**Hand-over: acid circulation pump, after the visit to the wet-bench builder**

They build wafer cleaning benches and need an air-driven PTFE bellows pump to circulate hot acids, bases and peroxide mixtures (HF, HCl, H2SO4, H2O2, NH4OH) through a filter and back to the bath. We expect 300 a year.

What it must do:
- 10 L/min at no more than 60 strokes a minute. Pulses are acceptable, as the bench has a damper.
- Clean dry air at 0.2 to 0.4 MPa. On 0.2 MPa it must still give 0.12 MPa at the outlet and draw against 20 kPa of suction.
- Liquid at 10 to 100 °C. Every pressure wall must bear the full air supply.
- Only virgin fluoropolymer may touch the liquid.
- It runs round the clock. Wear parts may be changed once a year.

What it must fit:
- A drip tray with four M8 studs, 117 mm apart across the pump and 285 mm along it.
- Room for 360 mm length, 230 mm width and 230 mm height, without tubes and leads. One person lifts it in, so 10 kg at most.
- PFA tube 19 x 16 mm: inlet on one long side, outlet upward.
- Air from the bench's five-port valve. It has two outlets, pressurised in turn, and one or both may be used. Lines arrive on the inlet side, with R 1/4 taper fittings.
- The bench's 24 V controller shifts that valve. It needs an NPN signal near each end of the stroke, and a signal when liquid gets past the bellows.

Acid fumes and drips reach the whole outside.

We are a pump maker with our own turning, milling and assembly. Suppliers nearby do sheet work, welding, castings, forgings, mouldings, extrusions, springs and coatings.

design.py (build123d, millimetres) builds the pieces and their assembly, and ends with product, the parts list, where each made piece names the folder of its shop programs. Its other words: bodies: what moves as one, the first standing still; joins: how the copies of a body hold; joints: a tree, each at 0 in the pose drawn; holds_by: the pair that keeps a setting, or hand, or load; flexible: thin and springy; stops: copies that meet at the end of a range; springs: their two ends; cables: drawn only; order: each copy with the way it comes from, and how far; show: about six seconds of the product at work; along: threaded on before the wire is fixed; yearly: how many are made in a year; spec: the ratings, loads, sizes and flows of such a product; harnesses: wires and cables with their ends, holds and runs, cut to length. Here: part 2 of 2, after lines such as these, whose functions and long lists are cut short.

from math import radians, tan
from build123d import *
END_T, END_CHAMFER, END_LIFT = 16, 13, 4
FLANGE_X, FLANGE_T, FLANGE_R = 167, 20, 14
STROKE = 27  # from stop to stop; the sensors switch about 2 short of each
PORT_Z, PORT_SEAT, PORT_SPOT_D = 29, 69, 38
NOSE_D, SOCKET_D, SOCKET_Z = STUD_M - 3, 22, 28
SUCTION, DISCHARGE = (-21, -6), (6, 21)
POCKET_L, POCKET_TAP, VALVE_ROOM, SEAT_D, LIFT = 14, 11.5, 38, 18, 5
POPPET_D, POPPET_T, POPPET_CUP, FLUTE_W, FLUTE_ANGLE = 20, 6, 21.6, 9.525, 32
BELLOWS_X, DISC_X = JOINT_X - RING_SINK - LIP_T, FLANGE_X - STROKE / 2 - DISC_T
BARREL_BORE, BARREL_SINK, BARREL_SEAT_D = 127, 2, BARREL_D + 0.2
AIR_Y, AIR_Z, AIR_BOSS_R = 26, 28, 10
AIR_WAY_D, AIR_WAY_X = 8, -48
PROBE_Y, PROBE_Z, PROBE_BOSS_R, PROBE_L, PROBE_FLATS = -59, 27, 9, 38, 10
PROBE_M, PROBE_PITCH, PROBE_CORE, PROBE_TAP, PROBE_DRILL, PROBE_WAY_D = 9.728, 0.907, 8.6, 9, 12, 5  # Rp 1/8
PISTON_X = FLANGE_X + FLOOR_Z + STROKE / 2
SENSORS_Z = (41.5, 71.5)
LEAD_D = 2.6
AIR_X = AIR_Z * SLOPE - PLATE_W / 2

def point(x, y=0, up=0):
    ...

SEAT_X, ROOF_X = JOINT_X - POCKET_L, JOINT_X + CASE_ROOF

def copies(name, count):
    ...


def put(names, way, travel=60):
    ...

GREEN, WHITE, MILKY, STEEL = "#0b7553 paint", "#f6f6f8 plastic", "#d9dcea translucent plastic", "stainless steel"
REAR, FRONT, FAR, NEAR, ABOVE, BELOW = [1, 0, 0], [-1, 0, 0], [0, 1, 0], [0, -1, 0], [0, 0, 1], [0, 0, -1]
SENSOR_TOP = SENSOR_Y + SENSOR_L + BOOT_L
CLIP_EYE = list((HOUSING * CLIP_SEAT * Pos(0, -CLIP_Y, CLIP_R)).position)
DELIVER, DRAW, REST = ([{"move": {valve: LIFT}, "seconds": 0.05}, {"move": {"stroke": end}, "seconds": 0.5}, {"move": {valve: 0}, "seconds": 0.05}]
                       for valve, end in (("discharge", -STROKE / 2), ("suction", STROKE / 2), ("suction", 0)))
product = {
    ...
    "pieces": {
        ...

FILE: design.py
        "Rod nut": {"bought": "ISO4032 M8", "finish": STEEL},
        "Front barrel seal": {"bought": "ORING 135x2.5", "material": "rubber FKM"},
        "Rear barrel seal": {"bought": "ORING 130x2.5", "material": "rubber FKM"},
        "Bush seal": {"bought": "ORING 26.5x2", "material": "rubber FKM"},
        "Shaft seal": {"bought": "ORING 19.5x3", "material": "rubber FKM"},
        "Piston seal": {"bought": "ORING 74.5x3", "material": "rubber FKM"},
        "Guide ring": {"bought": "guide tape 5.5 x 1.5, carbon-filled PTFE", "material": "PTFE", "finish": "dark grey plastic", "grams": 4, "flexible": True},
        "Hub seal": {"bought": "ORING 12x1.5", "material": "rubber FKM"},
        "Proximity sensor": {"bought": "inductive proximity sensor 6.5 x 18, range 3 mm, NPN, 24 V 0.3 W, with lead",
                             "material": "stainless steel 303", "finish": "#1c2333 plastic", "grams": 6},
        "Leak probe": {"bought": "conductive leak probe, PFA body, R 1/8, 24 V 0.1 W, with lead", "material": "PFA", "finish": MILKY, "grams": 12,
                       "threads": [{"male": True, "d": PROBE_M, "pitch": PROBE_PITCH, "from": [0, 0, 0], "to": [0, 0, -7]}]},
        "Cable clip": {"bought": "P-clip 5.6", "material": "PP", "finish": WHITE, "grams": 1},
    },
    "bodies": {
        "frame": ["Drive housing-1"],
        "plunger": ["Shaft-1", "Shaft screw-1", "Drive plate-1", *copies("Clamp half", 2), *copies("Clamp screw", 6), *copies("Clamp spacer", 6),
                    "Piston-1", "Hub seal-1", "Piston washer-1", "Piston nut-1", "Flag-1", *copies("Flag screw", 2)],
        "suction poppet": ["Poppet-1"],
        "discharge poppet": ["Poppet-2"],
    },
    "joins": [["Housing dowel-1", "Sensor housing-1", "press"]],
    "joints": [
        {"name": "stroke", "type": "slide", "on": "frame", "moves": "plunger", "at": point(PISTON_X), "axis": REAR,
         "range": [-STROKE / 2, STROKE / 2], "holds_by": "load"},
        # The poppets are also free to turn
        {"name": "suction", "type": "slide", "on": "frame", "moves": "suction poppet", "at": point(SEAT_X, *SUCTION), "axis": REAR, "range": [0, LIFT]},
        {"name": "discharge", "type": "slide", "on": "frame", "moves": "discharge poppet", "at": point(ROOF_X, *DISCHARGE), "axis": FRONT, "range": [0, LIFT]},
    ],
    "stops": [
        {"joint": "stroke", "at": -STROKE / 2, "between": ["Piston-1", "Drive housing-1"]},
        {"joint": "stroke", "at": STROKE / 2, "between": ["Drive plate-1", "Drive housing-1"]},
        {"joint": "suction", "at": 0, "between": ["Poppet-1", "Pump head-1"]},
        {"joint": "suction", "at": LIFT, "between": ["Poppet-1", "Valve case-1"]},
        {"joint": "discharge", "at": 0, "between": ["Poppet-2", "Valve case-2"]},
        {"joint": "discharge", "at": LIFT, "between": ["Poppet-2", "Pump head-1"]},
    ],
    # The valve springs are drawn at their free length, into the poppets by their preload
    "springs": [
        {"copy": "Bellows-1", "from": ["frame", point(BELLOWS_X)], "to": ["plunger", point(DISC_X)]},  # clamped at both ends and free at mid-stroke
        {"copy": "Valve spring-1", "from": ["frame", point(ROOF_X, *SUCTION)], "to": ["suction poppet", point(SEAT_X + POPPET_T, *SUCTION)]},
        {"copy": "Valve spring-2", "from": ["frame", point(SEAT_X, *DISCHARGE)], "to": ["discharge poppet", point(ROOF_X - POPPET_T, *DISCHARGE)]},
    ],
    "order": [
        put("Pump head-1", ABOVE),
        *[put(f"{name}-{n}", way) for n, way in ((1, NEAR), (2, ABOVE)) for name in ("Port body", "Tube sleeve", "Union nut")],
        *[put(name, REAR) for name in ("Poppet-1", "Valve spring-1", "Valve case-1", "Valve spring-2", "Poppet-2", "Valve case-2")],
        {"group": "rod", "steps": [put("Drive plate-1", REAR), put("Shaft-1", REAR), put("Shaft screw-1", FRONT)]},
        {"group": "bellows", "steps": [put("Bellows-1", REAR), put(copies("Clamp spacer", 6), REAR),
                                       *[put(f"{name}-{n}", way, 80) for name in ("Retaining ring", "Clamp half") for n, way in ((1, ABOVE), (2, BELOW))],
                                       put("@rod", REAR), put(copies("Clamp screw", 6), REAR)]},
        put("@bellows", REAR),
        {"group": "barrel", "steps": [put("Barrel-1", REAR), put("Front barrel seal-1", FRONT)]},
        put("@barrel", REAR, 180),
        {"group": "bush", "steps": [put("Guide bush-1", REAR), put("Shaft seal-1", REAR), put("Bush seal-1", FRONT)]},
        {"group": "drive", "steps": [put("Drive housing-1", REAR), put("@bush", REAR, 90), put("Bush retainer-1", REAR, 90),
                                     put(copies("Bush screw", 3), REAR, 90), put("Guide ring-1", REAR),
                                     put("Piston seal-1", REAR), put("Rear barrel seal-1", FRONT), put("Leak probe-1", REAR, 90)]},
        put("@drive", REAR, 90),
        put("Head dowel-1", FRONT), put("End plate-1", FRONT), put("Foot-1", FRONT), put(copies("Tie rod", 4), REAR, 280),
        *[step for name in ("Rod washer", "Conical washer", "Rod nut")
          for step in (put(copies(name, 8)[:4], FRONT, 100), put(copies(name, 8)[4:], REAR))],
        *[put(name, REAR) for name in ("Hub seal-1", "Piston-1", "Piston washer-1", "Piston nut-1", "Flag-1")],
        put(copies("Flag screw", 2), REAR),
        put("Sensor housing-1", ABOVE), put("Housing screw-1", NEAR, 20), put("Housing screw-2", FAR, 20),
        put(copies("Proximity sensor", 2), ABOVE), put(copies("Set screw", 2), FAR, 20),
        put("Housing dowel-1", REAR), put("Rear cover-1", REAR), put(copies("Cover screw", 6), REAR),
        put("Cable clip-1", FAR), put("Clip screw-1", FAR),
        put(copies("Nut cap", 8)[:4], FRONT, 100), put(copies("Nut cap", 8)[4:], REAR),
    ],
    "harnesses": [{
        "name": "Sensor leads",
        "ends": {
            "front": {"on": "Proximity sensor-1", "by": "lead", "at": point(FLANGE_X + SENSORS_Z[0], 0, SENSOR_TOP), "out": ABOVE},
            "rear": {"on": "Proximity sensor-2", "by": "lead", "at": point(FLANGE_X + SENSORS_Z[1], 0, SENSOR_TOP), "out": ABOVE},
            "leak": {"on": "Leak probe-1", "by": "lead", "at": point(FLANGE_X + PROBE_Z + PROBE_L, 0, PROBE_Y), "out": REAR},
            "controller": {"by": "open", "at": [CLIP_EYE[0] - 50, *CLIP_EYE[1:]], "out": REAR},  # the leads run on for 2 m
        },
        "holds": {"clip": {"by": "Cable clip-1", "at": CLIP_EYE, "along": FRONT}},
        "runs": [["front", 151, point(209, 11, 85), point(208, 22, 62), point(212, 56, 20), "clip"],
                 ["rear", 165, point(238, 11, 85), point(237, 22, 62), point(228, 58, 15), "clip"],
                 ["leak", 172, point(255, 3, -62), point(262, 20, -62), point(236, 44, -56), "clip"],
                 ["clip", 52, "controller"]],
        "cables": [
            *[{"kind": "3x0.08 cable black", "d": LEAD_D, "from": end, "to": "controller",
               "cores": [["+24V", "1", str(pin), "brown", 0.02], ["0V", "3", str(pin + 1), "blue", 0.02],
                         [end.upper(), "4", str(pin + 2), "black", 0.01]]} for end, pin in (("front", 1), ("rear", 4))],
            {"kind": "2x0.08 cable grey", "d": LEAD_D, "from": "leak", "to": "controller",
             "cores": [["LEAK_A", "1", "7", "brown", 0.01], ["LEAK_B", "2", "8", "blue", 0.01]]},
        ],
    }],
    "show": 4 * (DELIVER + DRAW) + DELIVER + REST,
    "spec": {
        "size": [319, None, 202.5], "grams": 8270, "volts": 24, "bar": 4, "range_c": [10, 100], "meets": ["HF", "HCl", "H2SO4", "H2O2", "NH4OH"],
        "wetted": ["Pump head-1", "Bellows-1", *[copy for name in ("Port body", "Tube sleeve", "Valve case", "Poppet", "Valve spring") for copy in copies(name, 2)]],
        "mates": [["Drive housing-1", "Rp1/4", point(FLANGE_X + AIR_Z, AIR_X, up), NEAR] for up in (AIR_Y, -AIR_Y)]
                 + [[copy, "sleeve fitting for PFA tube 19 x 16"] for copy in copies("Union nut", 2)],
        "work": [{"drive": "stroke", "by": "fluid", "out": "stroke", "travel": STROKE, "newtons": 300, "rated": 820}],  # suction on 0.2 MPa
        "loads": [{"in": "Barrel-1", "bar": 4}, {"in": "Pump head-1", "bar": 4}, {"in": "Drive housing-1", "bar": 4}],
        "flows": [
            {"of": "acid", "bar": 4, "in": point(END_T + PORT_Z, -PORT_SEAT - SOCKET_Z), "out": point(END_T + PORT_Z, 0, PORT_SEAT + SOCKET_Z),
             "open": {"suction": LIFT, "discharge": LIFT}, "shut": {"suction": 0, "discharge": 0}, "bore": 10},
            {"of": "air", "bar": 4, "in": point(FLANGE_X + AIR_Z, AIR_X + 3, AIR_Y), "out": point(FLANGE_X + BARREL_SINK + 3, AIR_WAY_X, AIR_Y),
             "open": {"stroke": 0}, "bore": 5},
            {"of": "air", "bar": 4, "in": point(FLANGE_X + AIR_Z, AIR_X + 3, -AIR_Y), "out": point(PISTON_X - 6, 0, 32),
             "open": {"stroke": 0}, "bore": 5},
        ],
    },
}
